We have three machine-building plants asking for small fleets of driverless carriers: a low, flat-topped vehicle that takes fixtures and boxed parts from hall to hall. Plan on 60 a year. It carries 500 kg at 1 m/s. Loads get put down carelessly, so allow for their centre being 150 mm off the middle lengthwise, 75 mm sideways, and 400 mm above the top. The top can't be higher than 450 mm or it won't line up with their benches. It has to go through doors with 950 mm clear and turn round on the spot in a 1.8 m aisle. Floors are dry concrete, up to 10 mm out of flat under a vehicle, with slopes of 2 percent that it must climb and park on. One charge lasts an eight-hour shift.

People walk in the same aisles. It has to notice them, whichever way it is driving, and be at rest within 1 m from full speed, and it will be assessed to ISO 3691-4. The routes are already marked with magnetic tape, and the plants have 2.4 GHz wireless. Off the route, somebody must be able to drive it by hand. If it dies in an aisle with a load on, two people should be able to push it clear with no more than 250 N.

Keep it under 350 kg empty, because the service hoists are small. One fitter must get at the battery and the electrics from above, lifting no cover heavier than 25 kg. We're a sheet-metal and welding shop with a small machine room: nothing that needs its own mould or casting pattern, and our sheet, plate and tube come in inch sizes.

# The design

## What the load and the floor ask

I size for 800 kg gross: 500 kg of load and an estimated 300 kg of vehicle. Rolling drag of about 150 N and 0.3 m/s² take 390 N. A 2 percent slope adds 800 × 9.81 × 0.02 = 157 N, so the drive must give 547 N. For grip I assume a friction of 0.38. The awkward case is the empty vehicle, which has little weight to brake with.

## Keeping two driven wheels on a bad floor

| Layout | Result |
|---|---|
| Steered drive wheel, fixed axle 130 mm from one end | The far corner sweeps √(1170² + 400²) = 1,236 mm, a 2.5 m circle. Too wide for the aisle. |
| Two drive wheels at mid-length and four casters, all rigid | A 10 mm hollow under the drive wheels leaves them hanging. |
| The same, with drive wheels on separate sprung arms | Stopping 800 kg down the slope, where rolling drag only cancels the gradient, in the 0.7 m left after 0.3 s of reaction takes about 640 N, so 640 / 0.38 = 1,680 N on the drive wheels at all times, and the grip never grows with the load. |
| Each drive wheel joined to a front caster by a rocker | Grip grows with the load. Chosen. |

With the axle in the middle, the 800 × 1,300 mm body sweeps 1.53 m.

Each rocker pivots 285 mm ahead of the drive axle and 145 mm behind the front caster's swivel. The wheel therefore takes 145/430, a third, of the pivot load. A centred load adds 4905 × 520/805 × 145/430 / 2 = 534 N to each drive wheel.

A spring on the rocker's tail, 13.4 N/mm preloaded by 35 mm, pushes with 470 N and adds about 535 N at the wheel. That brings each wheel to an estimated 920 N empty and 1,450 N loaded. Without it, the empty vehicle would grip with 2 × 385 × 0.38 = 293 N, and a 1.2 m/s² stop down the slope needs about 360 N. Rubber buffers limit the swing to 2 degrees each way, which lets the drive wheels follow the floor by 12 mm.

The arm is one 12.7 mm plate. The wheel runs 82 mm outside it, so 1,450 N twists it with 119 N m. Over 285 mm that tilts the wheel by about 0.4 degrees; 6.35 mm plate would give 3.

## Drive, brake and wheel bearings

- **Motor:** 1.27 N m × 30 × 0.9 gives 34 N m a wheel. The slope case needs 27.
- **Speed:** 3,000 rpm through 30:1 on a 200 mm wheel gives 1.05 m/s.
- **Service stop:** 1.2 m/s² takes (960 − 150) × 0.1 / 2 = 40 N m a wheel, or 48 down the slope, for under a second. The drives peak at 100 and the gearbox is rated at 110.
- **Brake:** 1.5 N m on each motor shaft gives 900 N at the floor. A stop puts ½ × 800 × 1.05² / 2 = 220 J into each brake, rated for 400.
- **Bearings:** the wheel shaft has its own two 6206 bearings, so the gearbox carries torque only. With the load at its front and side limits a wheel bears about 1.8 kN. The outer bearing then takes 1800 × 70/36 = 3.5 kN, and side grip of 0.38 × 1800 N at the tread adds 1.9 kN, against about 19.5 kN of dynamic capacity.

## Frame and deck

Four rails of 63.5 × 38.1 × 4 mm tube, cross tubes and two end plates make a welded box. If one rail alone took 4 kN in the middle of 805 mm, it would see 71 MPa. A single deck plate would weigh 47 kg, so it is split into halves of 23.4 kg that meet over a cross tube. Within the allowed offsets, the worst line for 500 kg runs 150 mm ahead of the vehicle's middle, 190 and 405 mm from the front half's supports: 634 N m on 770 mm of 6.35 mm plate, or 123 MPa.

Each half is lifted by two T-handles with M8 x 16 studs, about 0.3 kg together, which come with the vehicle and screw into weld nuts on the half's middle line. Hand slots would need pockets against spills; these clear the battery only about 120 mm off that line, and the half would tip as it is lifted. Greased countersunk screws close the nuts flush.

## Seeing people

No bumper stroke can absorb a stop of half a metre, so a laser scanner at each end does the guarding. The front one hangs upside down and looks out through a 57 mm groove between nose and skirt. The skirt below is a sprung bumper with 12 mm of travel, meant for docking at 0.05 m/s: 4 mm to trip, 4 mm of response and 1 mm of braking.

A safety relay watches both motor encoders, and can cut the motors' torque and apply the brakes without the controller. There are six stop buttons on the vehicle and one on the hand pendant. A sprung key switch on the tail opens the brakes from a separate small battery, so a dead vehicle can be pushed.

## Pieces, materials and processes

At 60 a year nearly everything is cut, folded, turned, milled or bought. Nothing needs its own mould or casting pattern, and the steel is in inch sizes: 14 and 11 gauge, 3/16, 1/4 and 1/2 in, and tube of 2½ × 1½ × 5/32 in.

| Pieces | Material | Process and what it asks |
|---|---|---|
| Rails, cross tubes | S235 | Sawn square; vent or fixing holes drilled |
| Bulkheads, deck halves | S235, 6.35 mm | Laser-cut flat; bulkheads tapped, decks countersunk, with weld nuts for the handles |
| Arm plates, pads, forks, deck tabs | S355, 12.7 mm | Laser-cut; bores and threads machined |
| Pivot pins, shafts, bearing housings | C45 | Turned; pins and shaft seats ground |
| Nose, side and rear walls | DC01, 1.9 mm | Laser-cut, then rolled or folded with an inner radius of one thickness |
| Bumper skirt | S235, rib S355 | Flat laser parts inside one rolled wall, welded |
| Bumper guide blocks | Acetal | Milled; slotted so one corner can go in alone |
| Battery tray and straps | S235, 3.04 mm | Folded; slots take up bend error |
| Control plate | 5052-H32, 6.35 mm | Laser-cut and tapped; also the drives' heat sink |

Bought: motors, gearboxes, wheels, casters, battery, scanners, drives, controller, relays and switches.

## Leads

The 48 V leads run in the right-hand duct and the data leads in the left; safety leads use both. Motor, brake and encoder leads drop through 32 mm grommets and hang in loops to the rockers, so the swing doesn't pull on them.

## Building and servicing it

1. Weld, machine and coat the frame. Fit rear casters and buffers.
2. Build each rocker on the bench with drive, wheel, caster and fork. Lift it tail down onto two dowels; its four screws catch while the spring is still free, then preload it.
3. Fit bumper, scanners, guide sensors, nose and walls.
4. Fit power gear, the wired control plate and the battery, then both deck halves.

With the decks off, the battery, the power gear and the control plate's modules are reached from above, and four M12 eye bolts lift the vehicle. Motors, the rear scanner, guide sensors and bumper switches are reached from below; the front scanner comes out once the nose is off. A drive wheel slides off its shaft inside the rail.

## Check against the brief

| Target | Verdict |
|---|---|
| 500 kg at 1 m/s | Met: 1.05 m/s; 123 of 235 MPa in the deck |
| Load centre 150 / 75 / 400 mm | Met lengthwise. 150 mm forward it lies 135 mm behind the pivots; a 1.3 m/s² stop shifts its line of action by 95 mm. The vehicle's own weight outweighs the lift of the rocker springs. Sideways met at rest: 193 − 40 − 75 = 78 mm inside the front casters' treads, even when these are swung inward. The speed that this allows in curves has to be worked out |
| Top below 450 mm | Met: 400. The pendant, 80 mm high, lies on the deck only for driving by hand, as the model shows it. Otherwise it is kept in a closed holder at the station, so that nobody trusts its dead stop button, and a bridging plug takes its place in the socket; holder and plug come with the vehicle |
| 950 mm doors | Met: 842 over the side buttons |
| Turn in 1.8 m | The body has room: 1.53 m. Missed with the scanner fields as set: across the aisle, the 0.3 m field for turning reaches 650 + 300 = 950 mm from the middle, but the wall stands at 900, so the vehicle stops. A shorter field, and the turning speed that goes with it, have to be worked out. Turning torque to be tested |
| Floor 10 mm out of flat | Met for a hump or hollow under the drive wheels: 12 mm. To be tested on a twisted floor, where the stiff frame may leave one rear caster clear |
| 2 percent slope | Met: 27 of 34 N m to climb; 900 N of brake, or 840 N where grip is at its estimated least, against 157 N |
| Notices people both ways | To be tested: a scanner at each end, blind below about 130 mm |
| Rest within 1 m | Met: 0.31 + 1.05² / (2 × 1.2) = 0.77 m on the ramp, with 0.3 s of reaction. If the ramp fails and grip is at its estimated least, 840 N, it takes 0.76 m, or 0.31 + 0.52 = 0.83 m down the slope, where rolling drag only cancels the gradient |
| Eight hours | To be tested: 260 W average would use 2.1 of 2.9 kWh |
| Under 350 kg | To be weighed: estimate 300 |
| Battery and electrics from above, covers up to 25 kg | Met for battery, power gear and control modules, under covers of 24 kg with their handles, as long as the plate is less than 5 percent over gauge; missed for motors, scanners, guide sensors and bumper switches. A stand, not the hoist, must carry the vehicle while anyone works below it, and where it bears under the frame has to be worked out; will the buyer accept reaching these from there? |
| Push up to 250 N | To be tested on the level: estimate 200 loaded, rolling drag and the back-driven gearboxes together. Missed up a 2 percent slope, which adds 157. Will the buyer accept that on a slope it is pushed clear downhill only, with about 200 − 157 = 43 N? If the drag is a quarter less than estimated it rolls off by itself, and the key must be let go at once to brake it. Whoever holds the key must walk beside the vehicle, never downhill of it. |
| Tape, wireless, hand driving | Met: a guide sensor at each end, 35 mm above the floor; 2.4 GHz antenna; wired pendant |
| ISO 3691-4 | To be assessed |

Weak spots, open until the change, test or answer is in:

- The bumper protects only at docking speed, and the tail has none. Anything lower than the scanner's plane, about 130 mm up, is not seen at full speed. The tail can do without a skirt as long as only the nose docks, so the safety relay never switches the rear scanner to the short docking field, only down to 0.3 m; whether both scanners see someone lying on the floor has to be tested at full speed.
- The front field is never switched off, so in docking the vehicle stops 85 to 110 mm short, measured from its stop buttons. Can the buyer's people load across that gap?
- Swinging all casters round on the spot takes an estimated 260 N m, and the treads hold about 300. The wheels may creep, so heading must come from the tape.
- About 170 kg on the deck's front edge would lift the rear casters. A stop bar, at most 450 − 400 = 50 mm high, must keep loads back from that edge; its place has to be worked out, it must come off before the front deck half is lifted, which with its handles has only about 1 kg to spare, and it closes the nose, the end that docks, to loading. Will the buyer accept that?

The model that follows has neither the stop bar nor the service stand yet, nor the loose T-handles, the pendant's holder and the bridging plug. All these, the turning field, the speed in curves, the open tests and the buyer's four answers hold up its release.

design.py (build123d, millimetres) builds the pieces and their assembly, and ends with product, the parts list, where each made piece names the folder of its shop programs. Its other words: bodies: what moves as one, the first standing still; joins: how the copies of a body hold; joints: a tree, each at 0 in the pose drawn; stops: copies that meet at the end of a range; couples: gears, screws, belts and cables; rolls: how it runs on the floor; springs: their two ends; cables: drawn only; order: each copy with the way it comes from, and how far; show: about six seconds of the product at work; along: threaded on before the wire is fixed; carries: the load of its use; yearly: how many are made in a year; spec: the ratings, loads, sizes and flows of such a product; drives: what moves each axis; tools: tool points with their payload; unit: two parts of one bought reducer or screw. Part 1 of 4:

FILE: design.py
"""Low flat-deck AGV for 500 kg: two drive wheels on sprung, load-sharing rockers, four casters, a welded tube frame and a sheet steel skin."""

import math

from build123d import *


# The nose points to -y, the vehicle's left is +x, and the drive axle lies over the origin.
WIDTH, LENGTH, HEIGHT, CLEARANCE = 800, 1300, 400, 35
FRONT, REAR = -LENGTH / 2, LENGTH / 2
SIDES = (1, -1)  # left, right

# Stock gauges and tube: the inch sizes next to 2, 3, 5, 6, 12 and 60 x 40 x 4
SKIN, SHEET, STRIP, PLATE, SLAB = 1.9, 3.04, 4.76, 6.35, 12.7
TUBE_W, TUBE_H, TUBE_WALL, TUBE_R = 38.1, 63.5, 4, 6
CLEAR = {3: 3.4, 4: 4.5, 5: 5.5, 6: 6.6, 8: 9, 10: 11}  # clearance holes, ISO 273 medium
PITCH = {3: 0.5, 4: 0.7, 5: 0.8, 6: 1, 8: 1.25, 10: 1.5, 12: 1.75}
WASHER = {5: (10, 5.3, 1), 6: (12, 6.4, 1.6)}  # ISO 7089: outside, bore, thickness
RIVET_NUT, RIVET_HEAD_T = {6: (9, 13, 16.5, 6.5)}, 1.5  # hole, head, body length, thread length
LEAD_IN = 0.5
SEAM = 1
SLOT = 3  # takes up what bends stray

# Nose
NOSE_Z, NOSE_DEPTH, NOSE_R = 160, 78, 75
NOSE_TOP_Z = HEIGHT - SKIN
WINDOW_W, WINDOW_H, WINDOW_Z = 108, 50, 214
NOTCH_W, NOTCH_Y, NOTCH_Z = 115, 16, 272  # round the scanner
RECESS_W, RECESS_MOUTH, RECESS_Z, PANEL_TILT = 384, 460, 280, 20
RECESS_DEPTH = (NOSE_TOP_Z - RECESS_Z) * math.tan(math.radians(PANEL_TILT))
SEAT_H = math.hypot(NOSE_TOP_Z - RECESS_Z, RECESS_DEPTH)
SEAT_WINDOW = (336, 106)
STOP_X, STOP_Z, STOP_HOLE = 243, 346, 22.5  # 22.3 once coated, IEC 60947-5-1
NOSE_WINDOW, NOSE_WINDOW_Z = (560, 96), 332
NOSE_STANDOFF, STANDOFF_HOLE = 14, {3: 4.2, 6: 8.7}
NOSE_FIXINGS = [(s * 335, z) for s in SIDES for z in (250, 370)]

# Control panel, from the middle of its face
PANEL_W, PANEL_H, CONTROL_HOLE = 380, 123, 16.4  # 16.2 once coated
PANEL_SCREWS = [(s * 182, v) for s in SIDES for v in (55, -55)]
CLINCH_HOLE = 5.4
ROWS, LAMP_X, BUTTON_X = (40, 5, -30), -148, (106, 146)
LAMPS = [(LAMP_X, v) for v in ROWS]  # green, yellow, red
BUTTONS = [(BUTTON_X[0], ROWS[0]), (BUTTON_X[0], ROWS[1]), (BUTTON_X[1], ROWS[1])]  # green, yellow, red
KEY_SWITCH, SOCKET = (BUTTON_X[1], ROWS[0]), (sum(BUTTON_X) / 2, ROWS[2])
DISPLAY_AT, DISPLAY_W, DISPLAY_H, DISPLAY_T, DISPLAY_CROWN = (-18, 3), 182, 70, 7, 6
DISPLAY_CUT, DISPLAY_DEPTH, DISPLAY_SCREWS = (156, 54), 28, (170, 44)
DISPLAY_KEYS, DISPLAY_KEY_PITCH, DISPLAY_KEY_V = 6, 26, -23

# Bumper skirt
BUMPER_TRAVEL = 12
SKIRT_Y = FRONT - BUMPER_TRAVEL  # it leads by its stroke, and is flush with the nose when pushed home
SKIRT_TOP, SKIRT_DEPTH, SKIRT_NOTCH_Y = 103, 92, 25
SKIRT_INSET, SKIRT_GAP = 5, 3  # room to slide and slew inside the side walls and under the nose
GUIDE_X, GUIDE_Z, GUIDE_D, GUIDE_BORE, GUIDE_LENGTH, GUIDE_SCREW_L = 355, 64, 15.88, 8.5, 104, 130
GUIDE_SLOT = (18.2, 16.2)  # lets one corner go in alone
WELD_NUT_HOLE, WELD_NUT_H, WELD_NUT_COLLAR = 10.6, 6.5, (10.4, 0.9)  # DIN 929 M8, which centres in a hole of 10.5 H11
RIB_Z, RIB_DIP, GUSSET_X = 48, 25, [0, *(s * x for x in (85, 230) for s in SIDES)]
BLOCK_W, BLOCK_H, BLOCK_L, BLOCK_SCREW_X, BLOCK_SEAT, BLOCK_COUNTERBORE = 60, 30, 56, 20, 32, 13
BUMPER_WIRE, BUMPER_SPRING_D, BUMPER_COILS, BUMPER_FREE = 2, 21, 8, 63  # 38 N each at rest, 68 N pushed home
FLAG_D, SWITCH_GAP = 56, 2  # the switch is sure to be on up to 3.2 from the flag, and off from 6: after 4 of the stroke
SWITCH, SWITCH_SEAT, SWITCH_GLAND = (32, 40, 12), 9, (-33, 8)
SWITCH_SCREWS, SWITCH_PILOT, SWITCH_PILOT_L = [(s * 12, -30) for s in SIDES], 2.7, 12  # from its sensing face

# Casters, 125 mm heavy duty
CASTER_X, FRONT_CASTER_Y, REAR_CASTER_Y = 260, -430, 520
CASTER_H, CASTER_D, CASTER_W, CASTER_TRAIL, CASTER_CROWN = 155, 125, 40, 40, 3
CASTER_PLATE, CASTER_HOLES, CASTER_PLATE_T = (135, 110), (105, 80), 5
CASTER_RACE, CASTER_RACE_H, CASTER_HUB, CASTER_FORK_T, CASTER_AXLE = 76, 14, 46, 4, 12

# Frame
SIDE_X = WIDTH / 2 - SKIN - SHEET
RAIL_X, CROSS_LENGTH = SIDE_X - TUBE_W / 2, 2 * (SIDE_X - TUBE_W)
DECK_Z = HEIGHT - PLATE
LOW_UNDER, TOP_UNDER = CASTER_H + SLAB, DECK_Z - TUBE_H
LOW_Z, TOP_Z, BED_Z = LOW_UNDER + TUBE_H / 2, TOP_UNDER + TUBE_H / 2, LOW_UNDER + TUBE_H
BULKHEAD_Y, BULKHEAD_Z = SKIRT_Y + SKIRT_DEPTH + BUMPER_TRAVEL, 42
RAIL_FROM, RAIL_TO = BULKHEAD_Y + PLATE, REAR - SKIN - PLATE
FORK_Y, BUFFER_Y, BAY_END_Y, SPLIT_Y = -220, 130, 430, 40
BAY_Y, TOP_CROSS_Y = (BUFFER_Y, BAY_END_Y), (SPLIT_Y, REAR_CASTER_Y)
POST_Y = (-400, *TOP_CROSS_Y)
POST_LENGTH, POST_Z = TOP_UNDER - BED_Z, (TOP_UNDER + BED_Z) / 2
BED_SCREW_X, DUCT_X, VENT = 200, 325, 5
RIVET_Z = BED_Z + RIVET_HEAD_T  # control plate and battery tray lie on the rivet nuts' heads
PAD_FROM, PAD_TO, PAD_Y = 195, 386, (BAY_END_Y - 25, REAR_CASTER_Y + 70)
STOP_BEAM_Y, STOP_BEAM_W, FRONT_BUFFER_Y, CONTROL_SCREW_Y = -475, 60, -482, -455
TAB, TAB_L, EYE_IN, TAB_SCREW_IN = 40, 70, 20, 52  # from the rail
TAB_Y = (-510, SPLIT_Y - 50, SPLIT_Y + 50, 580)
CABLE_WINDOW, CABLE_WINDOW_R, CABLE_WINDOW_AT = (190, 80), 12, (175, 330)
LIGHT_WINDOW, LIGHT_WINDOW_AT = (180, 100), (210, 140)
SCANNER_WINDOW_W, SCANNER_WINDOW_Z = 124, 98
GUIDE_HOLE, BUMPER_FITTED = 24, GUIDE_LENGTH - BLOCK_L
RIB_Y = RAIL_FROM - BUMPER_FITTED  # the rear face of the skirt's rib

# Side walls, rear wall and deck
LIP = 14
WALL_FROM, WALL_TO = FRONT + NOSE_DEPTH + SKIN + SEAM, REAR - SKIN
STIFFENER_W, STIFFENER_Z = 40, (50, 380)
SIDE_STOP_Y, SIDE_STOP_Z = FRONT + 170, 268
DECK_W = WIDTH - 2 * (LIP + SEAM)
HANDLE_X, HANDLE_Y = 235, ((WALL_FROM + SPLIT_Y) / 2, (SPLIT_Y + REAR) / 2)  # on each half's middle line, so that it lifts level
COUNTERSINK = 18  # for ISO 10642 M8

# Tail
REAR_SCREWS = [(s * 335, z) for s in (*SIDES, 0) for z in (70, 378)]
VIEW_SLOT, VIEW_SLOT_Z, REAR_WINDOW_TOP = (700, 48), 132, 262  # the rear scanner looks out over 160 degrees
FITTING_Z, ISOLATOR_X, RELEASE_X, ANTENNA_X, CHARGE_X = 215, 280, 170, -170, -280
REAR_HOLE, GEAR_HOLE, CONTACTS_HOLE, ISOLATOR_KEY, ANTENNA_HOLE = 30.5, 72, 52, (17, 3), 12.5
RELEASE_LUG = (3, 12.6)  # for the notch of IEC 60947-5-1, at the top of the hole

# Drive axle, outward from the face on which the bearing housing seats
TRACK, WHEEL_D, WHEEL_W, TREAD, WHEEL_OFFSET = 550, 200, 60, 15, 76  # a wheel slides off its shaft inside the rail
AXLE_Z, HOUSING_X = WHEEL_D / 2, TRACK / 2 - WHEEL_OFFSET
ARM_X = HOUSING_X - SLAB
BEARING_BORE, BEARING_D, BEARING_W, BEARING_SPLIT = 30, 62, 16, 40  # 6206
BEARINGS_AT = (-2, 34)
HOUSING_FLANGE, HOUSING_FLANGE_T, HOUSING_D, HOUSING_L, HOUSING_LIP = 112, 12, 78, 54, 55
PILOT_D, SPIGOT_L, BOLT_CIRCLE, SLIP = 75, 9, 96, 0.04
CLIP_T, CLIP_GROOVE, CLIP_SLOT, CLIP_FLOAT = 2, 65, 2.15, 0.1  # DIN 472 62 x 2
CLIP_AT = BEARINGS_AT[0] - CLIP_FLOAT - CLIP_T
SPACER_D, SPACER_L = BEARING_D - 0.3, BEARINGS_AT[1] - BEARINGS_AT[0] - BEARING_W - CLIP_FLOAT
HUB_FROM, HUB_TO, HUB_D = BEARINGS_AT[1] + BEARING_W, 96, 56
WHEEL_SPACER_D, WHEEL_SPACER_BORE, WHEEL_SPACER_L = 39, 30.1, 6
SHAFT_FROM, SHAFT_TO, SHAFT_STEP, SHAFT_END_D, COLLAR_D = -80, HUB_TO - 1, -6, 25, 36
SEAT_D, WHEEL_SEAT_D, GEAR_SEAT_D = BEARING_BORE + 0.01, BEARING_BORE - 0.02, SHAFT_END_D - 0.02  # k5, g6, g6
KEY_W, KEY_H, KEY_L, KEY_DEPTH, HUB_KEYWAY, KEYS_AT = 8, 7, 32, 4, 3.3, (-56, 73)  # DIN 6885 A
END_THREAD, END_DRILL, WASHER_D, WASHER_T, LOCK_WASHER = 24, 30, 44, 6, (16.6, 10.7, 2.5)
GEAR_RATIO, GEARBOX, GEAR_AXIS, MOTOR_FACE = 30, 90, -65, 115
RATED_TORQUE, PEAK_TORQUE, WHEEL_SPEED = 34, 100, 600  # N m and degrees a second at the wheel, 90% efficient
MOTOR, MOTOR_PILOT, MOTOR_CIRCLE, MOTOR_SHAFT, MOTOR_FLANGE_T = 60, 50, 70, 14, 8  # 60 frame servo
STATOR_L, BRAKE_L, ENCODER_L, MOTOR_PLUG = 100, 37, 28, 14
MOTOR_PLUGS_AT = (30, STATOR_L + BRAKE_L / 2, STATOR_L + BRAKE_L + ENCODER_L / 2)

# Rockers
# Each joins a drive wheel to a front caster. The pivot lies well forward, so that it carries a load on the front deck, and gives the drive wheel a third of its share.
# A spring on the tail adds a steady push, which keeps the grip under a load on the rear deck: each drive wheel bears 920 N empty, 1,450 N with 500 kg in the middle.
SWING = 2  # degrees each way: the drive wheel follows the floor 12 mm up or down
PIVOT_Y, PIVOT_Z, ARM_MID = -285, 85, ARM_X + SLAB / 2
CASTERS = [(s * x, y) for x, y in ((ARM_MID, FRONT_CASTER_Y), (CASTER_X, REAR_CASTER_Y)) for s in SIDES]
PIN_D, PIVOT_BORE, PIVOT_D, PIVOT_L, PIVOT_X = 19.97, 23, 38.1, 100, ARM_X - 10
BUSH_BORE, BUSH_L, BUSH_FLANGE, BUSH_T, END_PLAY = 20, 21.5, 30, 1.5, 0.5
LUG_X = (PIVOT_X - BUSH_T - END_PLAY - SLAB, PIVOT_X + PIVOT_L + BUSH_T + END_PLAY)
FORK_X, FORK_FROM, FORK_TO, FORK_W, FORK_Z = 238, 150, 303, 94, LOW_UNDER - 2 * SLAB
DOWEL_D, DOWEL_L, DOWEL_GRIP, DOWEL_PLAY, DOWELS = 8, 24, 0.03, 0.02, [(0, e * 33) for e in SIDES]
DOWEL_SLOT = (DOWEL_D + 1, DOWEL_D + 0.05)  # one dowel places the fork; the other, in this slot, only keeps it square
FORK_SCREWS = [(s * 24, y) for _, y in DOWELS for s in SIDES]
LUG_W, LUG_R, LUG_BROW = 70, 26, 36
PIN_FROM, PIN_L, PIN_SLOT, PIN_SLOT_DEPTH = LUG_X[0] - 2, 142, 5, 4
PIN_SLOT_AT = LUG_X[1] + SLAB - PIN_FROM
KEEPER_W, KEEPER_H, KEEPER_SCREWS = 50, 24, [(-14, 20), (14, 20)]
ARM_R, ARM_FLAT, ARM_WAIST, ARM_NECK, ARM_PAD = 62, 50, 32, 115, (110, 140)  # from the axle
ARM_BOSS, ARM_TAIL_H = 33, 26  # ahead of the pivot; under the spring
SPRING_WIRE, SPRING_D, SPRING_COILS, SPRING_FREE, SPRING_FITTED = 5, 44, 8, 120, 85  # 13.4 N/mm: 470 N level, 275 and 665 N at the buffers
SPRING_SEAT_D, SPRING_SEAT_T, SPRING_SEAT_L = 50, 5, 22
SPRING_SPIGOT, SPRING_SPIGOT_L = SPRING_D - 2 * SPRING_WIRE - 1, 7
SPRING_Z = LOW_UNDER - SPRING_SEAT_T - SPRING_FITTED
TONGUE_W, TONGUE_TIP, TONGUE_PLAY = 30, 26, 0.4  # it stands inside the spring
BUFFER_D, BUFFER_H, BUFFER_Z, FRONT_BUFFER_Z = 30, 20, LOW_UNDER - SPRING_SEAT_L, RIVET_Z - SLAB
TAIL_UP, HEAD_UP = [PIVOT_Z - AXLE_Z + (z - BUFFER_H - PIVOT_Z - (abs(y - PIVOT_Y) + 0.4 * BUFFER_D) * math.tan(math.radians(SWING))) * math.cos(math.radians(SWING))
                    for y, z in ((BUFFER_Y, BUFFER_Z), (FRONT_BUFFER_Y, FRONT_BUFFER_Z))]  # the lands that meet the buffers

# Battery bay
BATTERY, BATTERY_Y, MAT_T = (560, 220, 185), sum(BAY_Y) / 2, 3
TRAY_Z, TRAY_L, TRAY_W, TRAY_LIP, TRAY_LIP_W, STRAP_W = 173, 548, 254, 26, 160, 40
BATTERY_Z = TRAY_Z + SHEET + MAT_T
BATTERY_PLUG_UP, FOAM_T, FOAM_SQUEEZED = 110, 6, 4
STRAP_Z, STRAP_UNDER = RIVET_Z + SHEET, BATTERY_Z + BATTERY[2] + FOAM_SQUEEZED
BAY_HALF = (BAY_END_Y - BUFFER_Y) / 2

# Sensors
SCANNER_W, SCANNER_L, SCANNER_Y, SCANNER_Z, SCANNER_H, HOOD_D, HOOD_H = 102, 105, FRONT + 20, 158, 97, 94, 53
SCANNER_SCREWS = [(s * 36, z) for s in SIDES for z in (185, 238)]
SCANNER_GLANDS, GLAND_H = [(s * 20, SCANNER_L - 12) for s in SIDES], 10  # safe signals, network
REAR_SCANNER_Y = REAR - 5
HAT_Z, HAT_H, HAT_HALF, HAT_FOOT, HAT_SCREW_X = 170, 84, 54.5, 95, 80
SENSOR, SENSOR_Z, SENSOR_OUT = (180, 36, 20), CLEARANCE, 26
SENSOR_BRACKET_W, SENSOR_SCREW_X, SENSOR_FIXING_X, SENSOR_FIXING_Z = 160, 65, 55, 80

# Electrics
CONTROL_W, CONTROL_FROM, CONTROL_TO, CONTROL_TOP = 690, -465, -45, RIVET_Z + PLATE
ROW_Y, DRIVE_X, DRIVE_Y, GEAR_Z = -345, 85, -225, 318
GROMMET_X, GROMMET_Y, GROMMET_HOLE, GROMMET_BORE = 70, -100, 40, 32  # a 16 mm motor plug passes beside the other two leads
FOOT_T = 3  # the mounting feet of the modules
BOARD, BOARD_T, BOARD_HOLES, BOARD_STANDOFF = (140, 90), 1.6, (130, 80), 14
DUCT, DUCT_L, DUCT_PITCH, DUCT_Y, FRONT_DUCT_Y = 36, 350, 50, BATTERY_Y, -225
LANE_Z, LANE_PITCH = 248, (10, 9)  # the cables lie three wide and three high in a duct
FRONT_DUCT_SCREWS = [(s * DUCT_X, FRONT_DUCT_Y + e * 3 * DUCT_PITCH) for s in SIDES for e in SIDES]
CONTROLLER_FEET, DRIVE_FEET = [(s * 87, v) for s in SIDES for v in (38, -38)], [(70, 0), (-70, 0)]
SAFETY_FEET, RAIL_FEET, RADIO_FEET, SOUNDER_FEET = [(0, 60), (0, -60)], [(60, 0), (-60, 0)], [(46, 0), (-46, 0)], [(32, 0), (-32, 0)]
FUSE_FEET, CONTACTOR_FEET, CONVERTER_FEET = [(0, 48), (0, -48)], [(0, 36), (0, -36)], [(s * 57, v) for s in SIDES for v in (40, -40)]
CONTROLLER_AT, SAFETY_AT, RAIL_AT, RADIO_AT, SOUNDER_AT = (195, ROW_Y), (-120, ROW_Y), (-232, ROW_Y), (240, -150), (-250, -235)
DRIVES_AT = [(s * DRIVE_X, DRIVE_Y) for s in SIDES]
RELEASE_AT, RELEASE_FEET = (0, -105), [(0, 48), (0, -48)]
FUSE_AT, CONTACTORS_AT, CONVERTER_AT = (305, GEAR_Z), [(130, GEAR_Z), (45, GEAR_Z)], (-130, GEAR_Z)
CONTROL_FUSE_AT, CONTROL_FUSE_FEET = (190, GEAR_Z), [(0, 36), (0, -36)]
PRECHARGE_AT, PRECHARGE_FEET = (-25, GEAR_Z), [(0, 40), (0, -40)]
CONTROL_MODULES = [(CONTROLLER_AT, CONTROLLER_FEET), (SAFETY_AT, SAFETY_FEET), (RAIL_AT, RAIL_FEET), (RADIO_AT, RADIO_FEET),
                   (SOUNDER_AT, SOUNDER_FEET), (RELEASE_AT, RELEASE_FEET), *[(at, DRIVE_FEET) for at in DRIVES_AT]]
POWER_MODULES = [(FUSE_AT, FUSE_FEET), (CONTROL_FUSE_AT, CONTROL_FUSE_FEET), *[(at, CONTACTOR_FEET) for at in CONTACTORS_AT],
                 (PRECHARGE_AT, PRECHARGE_FEET), (CONVERTER_AT, CONVERTER_FEET)]
MODULE_SCREWS = [(x + u, y + v) for (x, y), feet in CONTROL_MODULES for u, v in feet]
GEAR_SCREWS = [(x + u, z + v) for (x, z), feet in POWER_MODULES for u, v in feet]
CONTROL_SCREWS = [(s * BED_SCREW_X, y) for y in (CONTROL_SCREW_Y, FORK_Y) for s in SIDES]
BOARD_SCREWS = [(s * BOARD_HOLES[0] / 2, e * BOARD_HOLES[1] / 2) for e in SIDES for s in SIDES]
TIE_W, TIE_T, TIE_HEAD, TIE_EYE, TIE_EYE_T, TIED_CABLE, MOTOR_LOOM = 3.6, 1.2, (6.4, 4.6), 4.4, 1.8, 5, 18
TIE_OUT, TIE_UP = TIED_CABLE / 2 + TIE_HEAD[1] + TIE_EYE, (TIED_CABLE + TIE_T + TIE_HEAD[0]) / 2  # from a tie's screw to its cable
FRONT_TIES, REAR_TIES, PLATE_TIE = [(s * 312, 230) for s in SIDES], [(125, 180), (205, 180)], (82, -440)
BOARD_PLUGS = {"lamps": (-42, -39), "buttons": (12, -39), "supply": (-42, 39), "sounder": (-12, 39), "bus": (36, 39)}

PENDANT, PENDANT_AT, GRIP_L, GRIP_D, BOOT_L, PENDANT_KEY_PITCH = (110, 80, 60), (68, -500), 82, (50, 38), 60, (27, 20)
PLUG_RISE, PLUG_TURN = 26, -30
PENDANT_LOOP = [(368, -470, 438), (372, -560, 407), (180, -535, 407), (180, -445, 407), (320, -440, 424), (320, -530, 426), (235, -555, 419)]

ON_FLOOR = (Align.CENTER, Align.CENTER, Align.MIN)
HANGING = (Align.CENTER, Align.CENTER, Align.MAX)
X, Y, Z = Vector(1, 0, 0), Vector(0, 1, 0), Vector(0, 0, 1)


# ---------------------------------------------------------------- shared features

def facing(origin, normal, x_dir=None):
    """A place whose z axis points along the normal."""
    normal = Vector(normal)
    return Plane(origin, x_dir or (Y if abs(normal.X) > 0.9 else X), normal).location


def circle_points(diameter, count, start=0):
    return [(diameter / 2 * math.cos(a), diameter / 2 * math.sin(a)) for a in (math.radians(start + 360 * k / count) for k in range(count))]


def holes(points, diameter):
    """Round holes in the open sketch."""
    with Locations(*points):
        Circle(diameter / 2, mode=Mode.SUBTRACT)


def corners(sketch, *points):
    return [sketch.vertices().sort_by_distance((*p, 0))[0] for p in points]


def folded(plane, path, thickness):
    """The section of a sheet that is folded square along the path, its middle line; the inner radius is one thickness."""
    points = [Vector(*p) for p in path]
    across = [Z.cross((b - a).normalized()) * thickness / 2 for a, b in zip(points, points[1:])]
    shifts = [across[0], *(a + b for a, b in zip(across, across[1:])), across[-1]]
    left, right = [p + s for p, s in zip(points, shifts)], [p - s for p, s in zip(points, shifts)]
    with BuildSketch(plane) as section:
        Polygon(*right, *left[::-1], align=None)
        for k in range(1, len(points) - 1):
            inner, outer = (left, right) if across[k - 1].cross(across[k]).Z > 0 else (right, left)
            fillet(section.vertices().sort_by_distance(inner[k])[0], thickness)
            fillet(section.vertices().sort_by_distance(outer[k])[0], 2 * thickness)
    return section.sketch


def turned(*profile):
    """The half section of a round piece about z, from (diameter, z) points."""
    with BuildSketch(Plane.XZ) as section:
        Polygon(*[(d / 2, z) for d, z in profile], align=None)
    return section.sketch


def bow(inset, depth, start=0):
    """The plan of the nose, set in from its skin: square behind, round at both front corners."""
    with BuildSketch() as plan:
        with Locations((0, start)):
            Rectangle(WIDTH - 2 * inset, depth - start, align=(Align.CENTER, Align.MIN))
        fillet(plan.vertices().group_by(Axis.Y)[0], NOSE_R - inset)
    return plan.sketch


def tube(length):
    """The frame's tube, upright, along x."""
    with BuildPart() as stock:
        with BuildSketch(Plane.YZ):
            RectangleRounded(TUBE_W, TUBE_H, TUBE_R)
            RectangleRounded(TUBE_W - 2 * TUBE_WALL, TUBE_H - 2 * TUBE_WALL, TUBE_R - TUBE_WALL, mode=Mode.SUBTRACT)
        extrude(amount=length / 2, both=True)
    return stock.part


def wall_holes(xs, diameter, side=1):
    """Holes through the top (1) or bottom (-1) wall of a tube."""
    with Locations(*[(x, 0, side * TUBE_H / 2) for x in xs]):
        Cylinder(diameter / 2, 3 * TUBE_WALL, mode=Mode.SUBTRACT)


# ---------------------------------------------------------------- frame

def make_rail():
    with BuildPart() as rail:
        add(tube(RAIL_TO - RAIL_FROM))
        wall_holes([0], VENT, -1)
    return rail.part


def make_pivot_member():
    with BuildPart() as member:
        add(tube(CROSS_LENGTH))
        wall_holes([s * BED_SCREW_X for s in SIDES], RIVET_NUT[6][0])  # control plate or battery tray
    return member.part


def make_cross_member():
    with BuildPart() as member:
        add(make_pivot_member())
        wall_holes([s * DUCT_X for s in SIDES], 4)  # M4, cable ducts
    return member.part


def make_spring_seat():
    spigot = SPRING_SEAT_T + SPRING_SPIGOT_L
    with BuildPart() as seat:  # hangs under a cross member, centres a rocker's spring, and holds the buffer inside it
        revolve(turned((0, 0), (SPRING_SEAT_D, 0), (SPRING_SEAT_D, SPRING_SEAT_T), (SPRING_SPIGOT, SPRING_SEAT_T), (SPRING_SPIGOT, spigot),
                       (BUFFER_D, SPRING_SEAT_L), (0, SPRING_SEAT_L)), Axis.Z)
        Hole(8 / 2)  # M8
    return seat.part


FRONT_BUFFERS = [(s * ARM_MID, FRONT_BUFFER_Y) for s in SIDES]


def make_stop_beam():
    with BuildPart() as beam:  # over the front casters
        with BuildSketch():
            with Locations((0, STOP_BEAM_Y)):
                Rectangle(CROSS_LENGTH, STOP_BEAM_W)
            holes(FRONT_BUFFERS, 8)  # M8
            holes(CONTROL_SCREWS[:2], 6)  # M6
        extrude(amount=SLAB)
    return beam.part


def make_deck_beam():
    with BuildPart() as beam:
        add(tube(CROSS_LENGTH))
        wall_holes([0], VENT, -1)
    return beam.part


def make_post():
    mid, half = STRIP / 2, (TUBE_H - STRIP) / 2
    with BuildPart() as post:  # a channel, open toward the inside: the side wall's nut bears on its web
        extrude(folded(Plane.XZ, [(-half, TUBE_W), (-half, mid), (half, mid), (half, TUBE_W)], STRIP), amount=POST_LENGTH / 2, both=True)
        Hole(CLEAR[8] / 2)
    return post.part


BLOCK_SCREWS = [(s * GUIDE_X + e * BLOCK_SCREW_X, GUIDE_Z) for s in SIDES for e in SIDES]
SENSOR_FIXINGS = [(s * SENSOR_FIXING_X, SENSOR_FIXING_Z) for s in SIDES]
HAT_SCREWS = [(math.copysign(HAT_SCREW_X, x), z) for x, z in SCANNER_SCREWS]


def bulkhead_outline():
    with BuildSketch() as outline:
        with Locations((0, BULKHEAD_Z)):
            RectangleRounded(2 * SIDE_X, DECK_Z - BULKHEAD_Z, 3, align=(Align.CENTER, Align.MIN))
        holes(SENSOR_FIXINGS + HAT_SCREWS, 5)  # M5
    return outline.sketch


def make_front_bulkhead():
    with BuildPart() as bulkhead:
        with BuildSketch():
            add(bulkhead_outline())
            with Locations(*[(s * LIGHT_WINDOW_AT[0], LIGHT_WINDOW_AT[1]) for s in SIDES]):
                RectangleRounded(*LIGHT_WINDOW, 20, mode=Mode.SUBTRACT)
            with Locations(*[(s * CABLE_WINDOW_AT[0], CABLE_WINDOW_AT[1]) for s in SIDES]):
                RectangleRounded(*CABLE_WINDOW, CABLE_WINDOW_R, mode=Mode.SUBTRACT)
            with Locations((0, SCANNER_WINDOW_Z)):
                RectangleRounded(SCANNER_WINDOW_W, NOTCH_Z - SCANNER_WINDOW_Z, 6, align=(Align.CENTER, Align.MIN), mode=Mode.SUBTRACT)
            holes([(s * GUIDE_X, GUIDE_Z) for s in SIDES], GUIDE_HOLE)
            holes(NOSE_FIXINGS, CLEAR[6])
            holes(BLOCK_SCREWS, 6)  # M6
            holes(FRONT_TIES, 4)  # M4
        extrude(amount=PLATE)
    return bulkhead.part


REAR_CONTROLS = [*[(s * STOP_X, STOP_Z) for s in SIDES], (RELEASE_X, FITTING_Z)]  # two stops and the brake release


def make_rear_bulkhead():
    with BuildPart() as bulkhead:
        with BuildSketch():
            add(bulkhead_outline())
            with Locations((0, VIEW_SLOT_Z)):
                RectangleRounded(*VIEW_SLOT, 12, mode=Mode.SUBTRACT)
            with Locations((0, SCANNER_WINDOW_Z)):
                RectangleRounded(SCANNER_WINDOW_W, REAR_WINDOW_TOP - SCANNER_WINDOW_Z, 6, align=(Align.CENTER, Align.MIN), mode=Mode.SUBTRACT)
            holes([(ISOLATOR_X, FITTING_Z), (CHARGE_X, FITTING_Z)], GEAR_HOLE)
            holes([*REAR_CONTROLS, (ANTENNA_X, FITTING_Z)], CONTACTS_HOLE)
            holes(REAR_SCREWS, 6)  # M6
            holes(GEAR_SCREWS + REAR_TIES, 4)  # M4
        extrude(amount=PLATE)
    return bulkhead.part


CASTER_SCREWS = [(s * CASTER_HOLES[1] / 2, e * CASTER_HOLES[0] / 2) for s in SIDES for e in SIDES]


def make_caster_pad():
    with BuildPart() as pad:  # under the corner of rail and cross member; turned over for the right side
        with BuildSketch():
            with Locations((PAD_FROM - CASTER_X, PAD_Y[0] - REAR_CASTER_Y)):
                RectangleRounded(PAD_TO - PAD_FROM, PAD_Y[1] - PAD_Y[0], 8, align=(Align.MIN, Align.MIN))
            holes(CASTER_SCREWS, 10)  # M10, to the caster plate's 105 x 80 holes
        extrude(amount=SLAB)
    return pad.part


def fork_outline():
    with BuildSketch() as outline:
        with Locations((FORK_FROM - FORK_X, 0)):
            RectangleRounded(FORK_TO - FORK_FROM, FORK_W, 8, align=(Align.MIN, Align.CENTER))
    return outline.sketch


def make_pivot_pad():
    with BuildPart() as pad:  # one jig drills both pads, so that the wheels run parallel
        with BuildSketch():
            add(fork_outline())
            holes(FORK_SCREWS, 10)  # M10
            holes(DOWELS, DOWEL_D - DOWEL_GRIP)
        extrude(amount=SLAB)
    return pad.part


TAB_SCREW, TAB_EYE = (-TAB_SCREW_IN, 0), (-EYE_IN, 0)


def make_deck_tab():
    with BuildPart() as tab:
        with BuildSketch() as outline:
            Rectangle(TAB_L, TAB, align=(Align.MAX, Align.CENTER))
            fillet(outline.vertices().group_by(Axis.X)[0], 10)
            holes([TAB_SCREW], 8)  # M8
            holes([TAB_EYE], 12)  # M12: with the deck off, four DIN 580 eye bolts lift the vehicle
        extrude(amount=SLAB)
    return tab.part


# ---------------------------------------------------------------- rocker, fork and axle

HOUSING_SCREWS, GEARBOX_SCREWS = circle_points(BOLT_CIRCLE, 4), circle_points(BOLT_CIRCLE, 4, 45)


def make_fork_plate():
    with BuildPart() as plate:
        with BuildSketch():
            add(fork_outline())
            holes(FORK_SCREWS, CLEAR[10])
            holes(DOWELS[:1], DOWEL_D + DOWEL_PLAY)
            with Locations(DOWELS[1]):
                SlotOverall(*DOWEL_SLOT, rotation=90, mode=Mode.SUBTRACT)
        extrude(amount=SLAB)
    return plate.part


def make_inner_lug():
    reach, top = FORK_Y - PIVOT_Y, FORK_Z - PIVOT_Z
    eye = [(-LUG_R, LUG_BROW), (-LUG_R, -LUG_R), (LUG_R, -LUG_R)]
    with BuildPart() as lug:  # reaches forward from the fork plate, so that the fork's screws lie clear of the pivot tube
        with BuildSketch() as outline:
            Polygon(*eye, (reach + LUG_W / 2, top - SLAB), (reach + LUG_W / 2, top), (reach - LUG_W / 2, top), align=None)
            fillet(corners(outline, *eye), 20)
            holes([(0, 0)], BUSH_BORE)  # H7, reamed in line once the fork is welded
        extrude(amount=SLAB)
        chamfer(lug.edges().filter_by(GeomType.CIRCLE).filter_by(lambda e: e.is_closed), LEAD_IN)
    return lug.part


def make_outer_lug():
    with BuildPart() as lug:
        add(make_inner_lug())
        with Locations(*KEEPER_SCREWS):
            Hole(6 / 2)  # M6
    return lug.part


def make_arm_plate():
    tip, heel, pad_top = FRONT_CASTER_Y - ARM_PAD[1] / 2, FRONT_CASTER_Y + ARM_PAD[1] / 2, LOW_UNDER - AXLE_Z
    end, shoulder = BUFFER_Y + SPRING_SEAT_D / 2 - STRIP, SPRING_Z - STRIP - AXLE_Z
    belly = [(PIVOT_Y - ARM_BOSS, 0), (PIVOT_Y - ARM_BOSS, -ARM_R), (ARM_FLAT, -ARM_R)]  # its front edge clears the swivelling caster
    tail = [(end, shoulder - ARM_TAIL_H), (BUFFER_Y - SPRING_SEAT_D / 2 - 8, shoulder)]
    flank = [(TONGUE_W / 2, shoulder), (TONGUE_W / 2, shoulder + STRIP + SPRING_SPIGOT_L), (TONGUE_TIP / 2, TAIL_UP)]
    tongue = [(BUFFER_Y + e * u, v) for e in SIDES for u, v in flank[::e]]
    hub = [(ARM_FLAT, ARM_R), (-ARM_FLAT, ARM_R), (FORK_Y + 60, ARM_WAIST)]
    neck = [(FORK_Y - 60, ARM_WAIST), (heel + 40, ARM_NECK), (heel - 45, ARM_NECK), (tip + 45, HEAD_UP)]
    with BuildPart() as arm:
        with BuildSketch() as outline:
            Polygon((tip, pad_top), (heel, pad_top), (heel, pad_top - SLAB), *belly, tail[0], (end, shoulder), *tongue, tail[1], *hub, *neck, (tip, HEAD_UP), align=None)
            fillet(corners(outline, *belly, *hub, *neck), 20)
            fillet(corners(outline, *tail), 10)
            holes([(PIVOT_Y, PIVOT_Z - AXLE_Z)], PIVOT_D + 0.3)
            holes([(0, 0)], PILOT_D)  # H7, centres housing and gearbox
            holes(HOUSING_SCREWS, 8)  # M8
            holes(GEARBOX_SCREWS, CLEAR[8])
        extrude(amount=SLAB)
        chamfer(arm.edges().filter_by(GeomType.CIRCLE).filter_by(lambda e: e.radius == PILOT_D / 2), LEAD_IN)
    return arm.part


def make_arm_pad():
    with BuildPart() as pad:
        with BuildSketch():
            RectangleRounded(*ARM_PAD, 8)
            holes(CASTER_SCREWS, 10)  # M10, to the caster plate's 105 x 80 holes
        extrude(amount=SLAB)
    return pad.part


def make_spring_plate():
    with BuildPart() as plate:  # drops over the rocker's tongue, and is welded from below
        with BuildSketch():
            Circle(SPRING_SEAT_D / 2)
            Rectangle(SLAB + TONGUE_PLAY, TONGUE_W + TONGUE_PLAY, mode=Mode.SUBTRACT)
        extrude(amount=STRIP)
    return plate.part


def make_rocker_spring():
    with BuildPart() as spring:
        Cylinder(SPRING_D / 2, SPRING_FITTED, align=ON_FLOOR)
        Hole(SPRING_D / 2 - SPRING_WIRE)
    return spring.part


def make_pivot_tube():
    with BuildPart() as pivot:
        Cylinder(PIVOT_D / 2, PIVOT_L, align=ON_FLOOR)
        Hole(PIVOT_BORE / 2)  # H7, reamed after welding
        chamfer(pivot.edges().filter_by(GeomType.CIRCLE), LEAD_IN)
    return pivot.part


def make_pivot_pin():
    with BuildPart() as pin:
        Cylinder(PIN_D / 2, PIN_L, align=ON_FLOOR)  # f7, ground
        chamfer(pin.edges().filter_by(GeomType.CIRCLE), 1)
        with Locations((0, BUSH_BORE / 2 - PIN_SLOT_DEPTH, PIN_SLOT_AT)):  # the keeper's slot
            Box(2 * PIN_D, PIN_D, PIN_SLOT, align=(Align.CENTER, Align.MIN, Align.MIN), mode=Mode.SUBTRACT)
    return pin.part


def make_keeper():
    with BuildPart() as keeper:
        with BuildSketch():
            with Locations((0, BUSH_BORE / 2 - PIN_SLOT_DEPTH + 0.2)):
                RectangleRounded(KEEPER_W, KEEPER_H, 3, align=(Align.CENTER, Align.MIN))
            holes(KEEPER_SCREWS, CLEAR[6])
        extrude(amount=STRIP)
    return keeper.part


def make_bearing_housing():
    spigot = PILOT_D - SLIP
    with BuildPart() as housing:
        revolve(turned((BEARING_D, -SPIGOT_L), (spigot, -SPIGOT_L), (spigot, 0), (HOUSING_FLANGE, 0), (HOUSING_FLANGE, HOUSING_FLANGE_T),
                       (HOUSING_D, HOUSING_FLANGE_T), (HOUSING_D, HOUSING_L), (HOUSING_LIP, HOUSING_L), (HOUSING_LIP, HUB_FROM), (BEARING_D, HUB_FROM)), Axis.Z)
        rims = housing.edges().filter_by(GeomType.CIRCLE)
        chamfer(rims.filter_by(lambda e: e.center().Z in (-SPIGOT_L, HOUSING_L) or e.radius == HOUSING_FLANGE / 2), LEAD_IN)
        with Locations((0, 0, CLIP_AT + CLIP_T - CLIP_SLOT)):
            Cylinder(CLIP_GROOVE / 2, CLIP_SLOT, align=ON_FLOOR, mode=Mode.SUBTRACT)
        with PolarLocations(BOLT_CIRCLE / 2, 8):
            Hole(CLEAR[8] / 2)
    return housing.part


def make_bearing_spacer():
    with BuildPart() as spacer:
        Cylinder(SPACER_D / 2, SPACER_L, align=ON_FLOOR)
        Hole(HOUSING_LIP / 2)
        chamfer(spacer.edges().filter_by(GeomType.CIRCLE), LEAD_IN)
    return spacer.part


def make_wheel_spacer():
    with BuildPart() as spacer:  # between the wheel's hub and the bearing's inner ring
        Cylinder(WHEEL_SPACER_D / 2, WHEEL_SPACER_L, align=ON_FLOOR)
        Hole(WHEEL_SPACER_BORE / 2)
        chamfer(spacer.edges().filter_by(GeomType.CIRCLE), LEAD_IN)
    return spacer.part


def make_wheel_shaft():
    collar = (BEARINGS_AT[0] + BEARING_W, BEARINGS_AT[1])
    with BuildPart() as shaft:
        revolve(turned((0, SHAFT_FROM), (GEAR_SEAT_D, SHAFT_FROM), (GEAR_SEAT_D, SHAFT_STEP), (SEAT_D - 2 * LEAD_IN, SHAFT_STEP), (SEAT_D, SHAFT_STEP + LEAD_IN),
                       (SEAT_D, collar[0]), (COLLAR_D, collar[0]), (COLLAR_D, collar[1]), (SEAT_D, collar[1]), (SEAT_D, HUB_FROM),
                       (WHEEL_SEAT_D, HUB_FROM), (WHEEL_SEAT_D, SHAFT_TO), (0, SHAFT_TO)), Axis.Z)
        ends = shaft.edges().filter_by(GeomType.CIRCLE).sort_by(Axis.Z)
        chamfer([ends[0], ends[-1]], 1)
        for z, d in zip(KEYS_AT, (SHAFT_END_D, BEARING_BORE)):
            with BuildSketch(Plane((d / 2 - KEY_DEPTH, 0, z), Z, X)):
                SlotOverall(KEY_L, KEY_W)
            extrude(amount=KEY_H, mode=Mode.SUBTRACT)
        with Locations((0, 0, SHAFT_TO)):  # M10 for the end screw
            Hole(10 / 2, END_THREAD)
            Hole((10 - PITCH[10]) / 2, END_DRILL)
    return shaft.part


def make_end_washer():
    with BuildPart() as washer:
        Cylinder(WASHER_D / 2, WASHER_T, align=ON_FLOOR)
        chamfer(washer.edges().group_by(Axis.Z)[-1], 1)
        Hole(CLEAR[10] / 2)
    return washer.part


# ---------------------------------------------------------------- nose

def make_nose_wall():
    flare = (RECESS_MOUTH - RECESS_W) / 2 * (HEIGHT - RECESS_Z) / (NOSE_TOP_Z - RECESS_Z)
    with BuildPart() as wall:
        with BuildSketch(Plane.XY.offset(NOSE_Z)):
            add(bow(0, NOSE_DEPTH))
            add(bow(SKIN, NOSE_DEPTH, SKIN), mode=Mode.SUBTRACT)
        extrude(amount=HEIGHT - NOSE_Z)
        with BuildSketch(Plane.XZ):
            Polygon((-RECESS_W / 2, RECESS_Z), (RECESS_W / 2, RECESS_Z), (RECESS_W / 2 + flare, HEIGHT), (-RECESS_W / 2 - flare, HEIGHT), align=None)
            with Locations((0, WINDOW_Z)):  # shows the scanner's status display
                SlotOverall(WINDOW_W, WINDOW_H)
            with Locations(*[(s * STOP_X, STOP_Z) for s in SIDES]):
                Circle(STOP_HOLE / 2)
        extrude(amount=-SKIN, mode=Mode.SUBTRACT)
    return wall.part


def make_nose_top():
    with BuildPart() as top:
        with BuildSketch():
            add(bow(SKIN, NOSE_DEPTH, SKIN))
            Polygon((-RECESS_MOUTH / 2, SKIN), (RECESS_MOUTH / 2, SKIN), (RECESS_W / 2, SKIN + RECESS_DEPTH), (-RECESS_W / 2, SKIN + RECESS_DEPTH),
                    align=None, mode=Mode.SUBTRACT)
        extrude(amount=SKIN)
    return top.part


def make_nose_floor():
    with BuildPart() as floor:
        with BuildSketch():
            add(bow(SKIN, NOSE_DEPTH, SKIN))
            with Locations((0, NOTCH_Y)):
                RectangleRounded(NOTCH_W, 2 * NOSE_DEPTH, 4, align=(Align.CENTER, Align.MIN), mode=Mode.SUBTRACT)
        extrude(amount=SKIN)
    return floor.part


def make_nose_back():
    """Its lowest strip is the back of the scanner's groove."""
    with BuildPart() as back:
        with BuildSketch():
            with Locations((0, SKIRT_TOP + SKIRT_GAP)):
                Rectangle(WIDTH, HEIGHT - SKIRT_TOP - SKIRT_GAP, align=(Align.CENTER, Align.MIN))
            RectangleRounded(NOTCH_W, NOTCH_Z, 4, align=(Align.CENTER, Align.MIN), mode=Mode.SUBTRACT)
            with Locations((0, HAT_Z)):
                RectangleRounded(2 * HAT_FOOT + 30, NOTCH_Z - HAT_Z, 4, align=(Align.CENTER, Align.MIN), mode=Mode.SUBTRACT)
            with Locations((0, NOSE_WINDOW_Z)):
                RectangleRounded(*NOSE_WINDOW, 12, mode=Mode.SUBTRACT)
            holes(NOSE_FIXINGS, STANDOFF_HOLE[6])
        extrude(amount=SKIN)
    return back.part


def make_panel_seat():
    with BuildPart() as seat:
        with BuildSketch():
            Rectangle(RECESS_W, SEAT_H)
            RectangleRounded(*SEAT_WINDOW, 5, mode=Mode.SUBTRACT)
            holes(PANEL_SCREWS, CLINCH_HOLE)
        extrude(amount=-SKIN)
    return seat.part


def cheek_corners(side):
    """Top back, top front and foot of the triangle beside the panel."""
    return (Vector(side * RECESS_W / 2, FRONT + SKIN + RECESS_DEPTH, NOSE_TOP_Z), Vector(side * RECESS_MOUTH / 2, FRONT + SKIN, NOSE_TOP_Z),
            Vector(side * RECESS_W / 2, FRONT + SKIN, RECESS_Z))


def cheek_plane(side):
    back, front, foot = cheek_corners(side)
    return Plane(back, front - back, (front - back).cross(foot - back))


def make_cheek():
    with BuildPart() as cheek:
        with BuildSketch():
            Polygon(*[tuple(cheek_plane(1).to_local_coords(p))[:2] for p in cheek_corners(1)], align=None)
        extrude(amount=SKIN)
    return cheek.part


DISPLAY_FIXINGS = [(s * DISPLAY_SCREWS[0] / 2, e * DISPLAY_SCREWS[1] / 2) for s in SIDES for e in SIDES]


def make_panel():
    with BuildPart() as panel:
        with BuildSketch():
            RectangleRounded(PANEL_W, PANEL_H, 2)
            holes(PANEL_SCREWS, CLEAR[4])
            holes([*LAMPS, *BUTTONS, KEY_SWITCH, SOCKET], CONTROL_HOLE)
            with Locations(DISPLAY_AT):
                RectangleRounded(*DISPLAY_CUT, 2, mode=Mode.SUBTRACT)
                holes(DISPLAY_FIXINGS, CLEAR[3])
        extrude(amount=-SKIN)
    return panel.part


# ---------------------------------------------------------------- bumper

def make_skirt_wall():
    with BuildPart() as wall:
        with BuildSketch():
            add(bow(SKIRT_INSET, SKIRT_DEPTH))
            add(bow(SKIRT_INSET + SHEET, SKIRT_DEPTH, SHEET), mode=Mode.SUBTRACT)
        extrude(amount=SKIRT_TOP - CLEARANCE)
    return wall.part


def make_skirt_top():
    with BuildPart() as top:
        with BuildSketch():
            add(bow(SKIRT_INSET + SHEET, SKIRT_DEPTH, SHEET))
            with Locations((0, SKIRT_NOTCH_Y)):
                RectangleRounded(NOTCH_W, 2 * SKIRT_DEPTH, 8, align=(Align.CENTER, Align.MIN), mode=Mode.SUBTRACT)
        extrude(amount=SKIN)
    return top.part


def make_skirt_rib():
    top, corner = SKIRT_TOP - SKIN, NOSE_R - SKIRT_INSET
    half = WIDTH / 2 - NOSE_R + math.sqrt((corner - SHEET) ** 2 - (SKIRT_Y + corner - RIB_Y + STRIP) ** 2)  # meets the wall in its corners
    with BuildPart() as rib:
        with BuildSketch():
            with Locations((0, RIB_Z)):
                RectangleRounded(2 * half, top - RIB_Z, 3, align=(Align.CENTER, Align.MIN))
            with Locations((0, top)):
                RectangleRounded(NOTCH_W + 20, 2 * RIB_DIP, 10, mode=Mode.SUBTRACT)
            holes([(s * GUIDE_X, GUIDE_Z) for s in SIDES], WELD_NUT_HOLE)
        extrude(amount=STRIP)
    return rib.part


def make_skirt_gusset():
    with BuildPart() as gusset:
        with BuildSketch() as outline:
            Rectangle(RIB_Y - STRIP - SKIRT_Y - SHEET, SKIRT_TOP - SKIN - RIB_Z, align=(Align.MIN, Align.MIN))
            chamfer(outline.vertices().group_by(Axis.Y)[-1], 5)  # clears the seams under the top
        extrude(amount=SHEET)
    return gusset.part


SWITCH_ON_BLOCK = Plane((0, -BLOCK_H / 2, BLOCK_L - SWITCH_GAP), X, -Y).location


def make_guide_block():
    with BuildPart() as block:
        with BuildSketch():
            Rectangle(BLOCK_W, BLOCK_H)
            SlotOverall(*GUIDE_SLOT, mode=Mode.SUBTRACT)
        extrude(amount=BLOCK_L)
        chamfer([edge for end in block.faces().filter_by(Plane.XY) for edge in end.inner_wires()[0].edges()], LEAD_IN)
        with Locations((0, 0, BLOCK_L)), GridLocations(2 * BLOCK_SCREW_X, 0, 2, 1):
            CounterBoreHole(CLEAR[6] / 2, BLOCK_COUNTERBORE / 2, BLOCK_L - BLOCK_SEAT)
        with Locations(SWITCH_ON_BLOCK), Locations(*SWITCH_SCREWS):
            Hole(SWITCH_PILOT / 2, SWITCH_PILOT_L)
    return block.part


def make_guide_sleeve():
    with BuildPart() as sleeve:  # the guide screw clamps it between flag and rib
        Cylinder(GUIDE_D / 2, GUIDE_LENGTH, align=ON_FLOOR)
        chamfer(sleeve.edges().filter_by(GeomType.CIRCLE), LEAD_IN)
        Hole(GUIDE_BORE / 2)
    return sleeve.part


def make_switch_flag():
    with BuildPart() as flag:  # rests on the guide block, and draws away from the switch's face
        Cylinder(FLAG_D / 2, SHEET, align=ON_FLOOR)
        Hole(GUIDE_BORE / 2)
    return flag.part


def make_bumper_spring():
    with BuildPart() as spring:
        Cylinder(BUMPER_SPRING_D / 2, BUMPER_FITTED, align=ON_FLOOR)
        Hole(BUMPER_SPRING_D / 2 - BUMPER_WIRE)
    return spring.part


# ---------------------------------------------------------------- walls and deck

WALL_PATH = [(-LIP, CLEARANCE + SKIN / 2), (-SKIN / 2, CLEARANCE + SKIN / 2), (-SKIN / 2, HEIGHT - SKIN / 2), (-LIP, HEIGHT - SKIN / 2)]


def make_left_wall():
    with BuildPart() as wall:
        extrude(folded(Plane.XZ.offset(-WALL_FROM), WALL_PATH, SKIN), amount=WALL_TO - WALL_FROM, dir=Y)
        with Locations((0, BULKHEAD_Y + 2, CLEARANCE + 3 * SKIN)):  # the lower lip stands back for the skirt
            Box(2 * LIP, 2 * BUMPER_TRAVEL, 3 * SKIN, align=(Align.CENTER, Align.MAX, Align.MAX), mode=Mode.SUBTRACT)
        with BuildSketch(Plane.YZ):
            with Locations((SIDE_STOP_Y, SIDE_STOP_Z)):
                Circle(STOP_HOLE / 2)
        extrude(amount=-SKIN, mode=Mode.SUBTRACT)
    return wall.part


def make_right_wall():
    with BuildPart() as wall:
        add(mirror(make_left_wall(), Plane.YZ, mode=Mode.PRIVATE))
    return wall.part


def make_wall_stiffener():
    with BuildPart() as stiffener:  # carries the stud, so that the wall stays smooth
        with BuildSketch():
            with Locations((0, STIFFENER_Z[0])):
                RectangleRounded(STIFFENER_W, STIFFENER_Z[1] - STIFFENER_Z[0], 5, align=(Align.CENTER, Align.MIN))
            holes([(0, POST_Z)], 6)
        extrude(amount=SHEET)
    return stiffener.part

def make_rear_wall():
    low, top = CLEARANCE + 3 * SKIN, DECK_Z - SEAM
    with BuildPart() as wall:  # it ends under the rear deck, so that no seam opens over the power gear
        extrude(folded(Plane.YZ, [*WALL_PATH[:2], (-SKIN / 2, top)], SKIN), amount=DECK_W / 2, both=True)
        with BuildSketch(Plane.XZ):  # the ends cover the side walls' edges
            with Locations((0, low)):
                Rectangle(WIDTH, top - low, align=(Align.CENTER, Align.MIN))
        extrude(amount=SKIN)
        with BuildSketch(Plane.XZ):
            with Locations((0, VIEW_SLOT_Z)):
                RectangleRounded(*VIEW_SLOT, 12)
            with Locations((0, WINDOW_Z)):  # shows the scanner's status display
                SlotOverall(WINDOW_W, WINDOW_H)
            for places, d in ((REAR_SCREWS, CLEAR[6]), (REAR_CONTROLS, STOP_HOLE), ([(ANTENNA_X, FITTING_Z)], ANTENNA_HOLE),
                              ([(ISOLATOR_X, FITTING_Z), (CHARGE_X, FITTING_Z)], REAR_HOLE)):
                with Locations(*places):
                    Circle(d / 2)
            with Locations((ISOLATOR_X, FITTING_Z)):  # keeps the isolator from turning
                Rectangle(ISOLATOR_KEY[0] + 0.6, ISOLATOR_KEY[1] + 0.6, align=(Align.MIN, Align.CENTER))
            with Locations((RELEASE_X, FITTING_Z)):  # and the brake release's lock
                Rectangle(RELEASE_LUG[0] + 0.5, RELEASE_LUG[1] + 0.5, align=(Align.CENTER, Align.MIN))
        extrude(amount=SKIN, mode=Mode.SUBTRACT)
    return wall.part


DECK_SCREWS = [(s * (CROSS_LENGTH / 2 - TAB_SCREW_IN), y) for y in TAB_Y for s in SIDES]
HANDLES = [(s * HANDLE_X, y) for y in HANDLE_Y for s in SIDES]


def lid(start, end, handles, screws):
    """Half of the deck: 23.4 kg on four screws, which one person lifts off by two screw-in handles. The halves meet on a deck beam"""
    with BuildSketch() as outline:
        with Locations((0, start)):
            RectangleRounded(DECK_W, end - start, 2, align=(Align.CENTER, Align.MIN))
    extrude(outline.sketch, amount=-PLATE)
    with Locations(*screws):
        CounterSinkHole(CLEAR[8] / 2, COUNTERSINK / 2, counter_sink_angle=90)
    with Locations(*handles):  # over weld nuts; a flush screw closes each
        CounterSinkHole(WELD_NUT_HOLE / 2, COUNTERSINK / 2, counter_sink_angle=90)


def make_deck():
    with BuildPart() as deck:  # over the controls
        lid(WALL_FROM, SPLIT_Y - SEAM / 2, HANDLES[:2], DECK_SCREWS[:4])
    return deck.part


def make_rear_deck():
    with BuildPart() as deck:  # over battery and fuses
        lid(SPLIT_Y + SEAM / 2, REAR, HANDLES[2:], DECK_SCREWS[4:])
    return deck.part


# ---------------------------------------------------------------- trays and brackets

def make_battery_tray():
    mid, wall, ledge, end = SHEET / 2, (TRAY_W - SHEET) / 2, RIVET_Z - TRAY_Z + SHEET / 2, BAY_HALF + TUBE_W / 2
    lip = BATTERY[0] / 2 + 1 + mid
    with BuildPart() as tray:
        extrude(folded(Plane.YZ, [(-end, ledge), (-wall, ledge), (-wall, mid), (wall, mid), (wall, ledge), (end, ledge)], SHEET), amount=TRAY_L / 2, both=True)
        extrude(folded(Plane.XZ, [(-lip, TRAY_LIP), (-lip, mid), (lip, mid), (lip, TRAY_LIP)], SHEET), amount=TRAY_LIP_W / 2, both=True)
        with BuildSketch(), GridLocations(2 * BED_SCREW_X, 2 * BAY_HALF, 2, 2):
            SlotCenterToCenter(SLOT, CLEAR[6], rotation=90)
        extrude(amount=ledge + mid, mode=Mode.SUBTRACT)
    return tray.part


def make_battery_mat():
    with BuildPart() as mat:
        with BuildSketch():
            RectangleRounded(TRAY_L, BATTERY[1], 10)
        extrude(amount=MAT_T)
    return mat.part


def make_battery_strap():
    mid, leg, end = SHEET / 2, BATTERY[1] / 2 + SHEET, BAY_HALF + TUBE_W / 2
    top = STRAP_UNDER - STRAP_Z + mid
    with BuildPart() as strap:
        extrude(folded(Plane.YZ, [(-end, mid), (-leg, mid), (-leg, top), (leg, top), (leg, mid), (end, mid)], SHEET), amount=STRAP_W / 2, both=True)
        with BuildSketch(), GridLocations(0, 2 * BAY_HALF, 1, 2):
            SlotCenterToCenter(SLOT, CLEAR[6], rotation=90)
        extrude(amount=SHEET, mode=Mode.SUBTRACT)
    return strap.part


def make_strap_pad():
    with BuildPart() as pad:  # squeezed by a third
        with BuildSketch():
            RectangleRounded(STRAP_W - 10, BATTERY[1] - 20, 3)
        extrude(amount=FOAM_T)
    return pad.part


def make_control_plate():
    with BuildPart() as plate:  # also the servo drives' heat sink
        with BuildSketch():
            with Locations((0, CONTROL_FROM)):
                RectangleRounded(CONTROL_W, CONTROL_TO - CONTROL_FROM, 8, align=(Align.CENTER, Align.MIN))
            holes(CONTROL_SCREWS, CLEAR[6])
            holes([(s * GROMMET_X, GROMMET_Y) for s in SIDES], GROMMET_HOLE)
            holes([*MODULE_SCREWS, *FRONT_DUCT_SCREWS, PLATE_TIE], 4)  # M4
            holes([(x, ROW_Y + y) for x, y in BOARD_SCREWS], STANDOFF_HOLE[3])
        extrude(amount=PLATE)
    return plate.part


def hat(reach):
    """A bracket round the back of a scanner, which lies this far behind the rear face of its feet."""
    mid, leg, depth = SHEET / 2, HAT_HALF + SHEET / 2, reach + SHEET / 2
    path = [(-HAT_FOOT, -mid), (-leg, -mid), (-leg, depth), (leg, depth), (leg, -mid), (HAT_FOOT, -mid)]
    extrude(folded(Plane.XY.offset(HAT_Z), path, SHEET), amount=HAT_H)
    with Locations(*[facing((x, 0, z), Y) for x, z in SCANNER_SCREWS]):
        Hole(CLEAR[5] / 2)
    with BuildSketch(Plane.XZ) as slots, Locations(*HAT_SCREWS):
        SlotCenterToCenter(SLOT, CLEAR[5])
    extrude(slots.sketch, amount=SHEET, mode=Mode.SUBTRACT)


def make_scanner_bracket():
    with BuildPart() as bracket:
        hat(SCANNER_Y + SCANNER_L - BULKHEAD_Y)
    return bracket.part


def make_rear_scanner_bracket():
    with BuildPart() as bracket:
        hat(RAIL_TO - SHEET - REAR_SCANNER_Y + SCANNER_L)
    return bracket.part


def make_sensor_bracket():
    rise, mid = SENSOR_FIXING_Z - SENSOR_Z - SENSOR[2], SHEET / 2
    with BuildPart() as bracket:
        extrude(folded(Plane.YZ, [(mid, rise + 15), (mid, mid), (SENSOR_OUT + 14, mid)], SHEET), amount=SENSOR_BRACKET_W / 2, both=True)
        with Locations(*[(s * SENSOR_SCREW_X, SENSOR_OUT) for s in SIDES]):
            Hole(CLEAR[4] / 2)
        with BuildSketch(Plane.XZ):  # slots set the height over the tape
            with Locations(*[(x, rise) for x, _ in SENSOR_FIXINGS]):
                SlotCenterToCenter(8, CLEAR[5], rotation=90)
        extrude(amount=-SHEET, mode=Mode.SUBTRACT)
    return bracket.part


def make_interface_board():
    with BuildPart() as board:
        with BuildSketch():
            Rectangle(*BOARD)
            holes(BOARD_SCREWS, 3.2)
        extrude(amount=BOARD_T)
    return board.part


# ---------------------------------------------------------------- standard parts

CAP_HEAD = {3: (5.5, 2.5), 4: (7, 3), 5: (8.5, 4), 6: (10, 5), 8: (13, 6), 10: (16, 8)}  # ISO 4762: head, key
FLATS = {6: 10, 10: 16}


def shank(d, length):
    tip = min(0.6, 0.12 * d)
    revolve(turned((0, -length), (d - 2 * tip, -length), (d, tip - length), (d, 0), (0, 0)), Axis.Z)


def hexagon(flats, z, height, mode=Mode.ADD):
    with BuildSketch(Plane.XY.offset(z)) as outline:
        RegularPolygon(flats / 2, 6, major_radius=False)
    extrude(outline.sketch, amount=height, mode=mode)
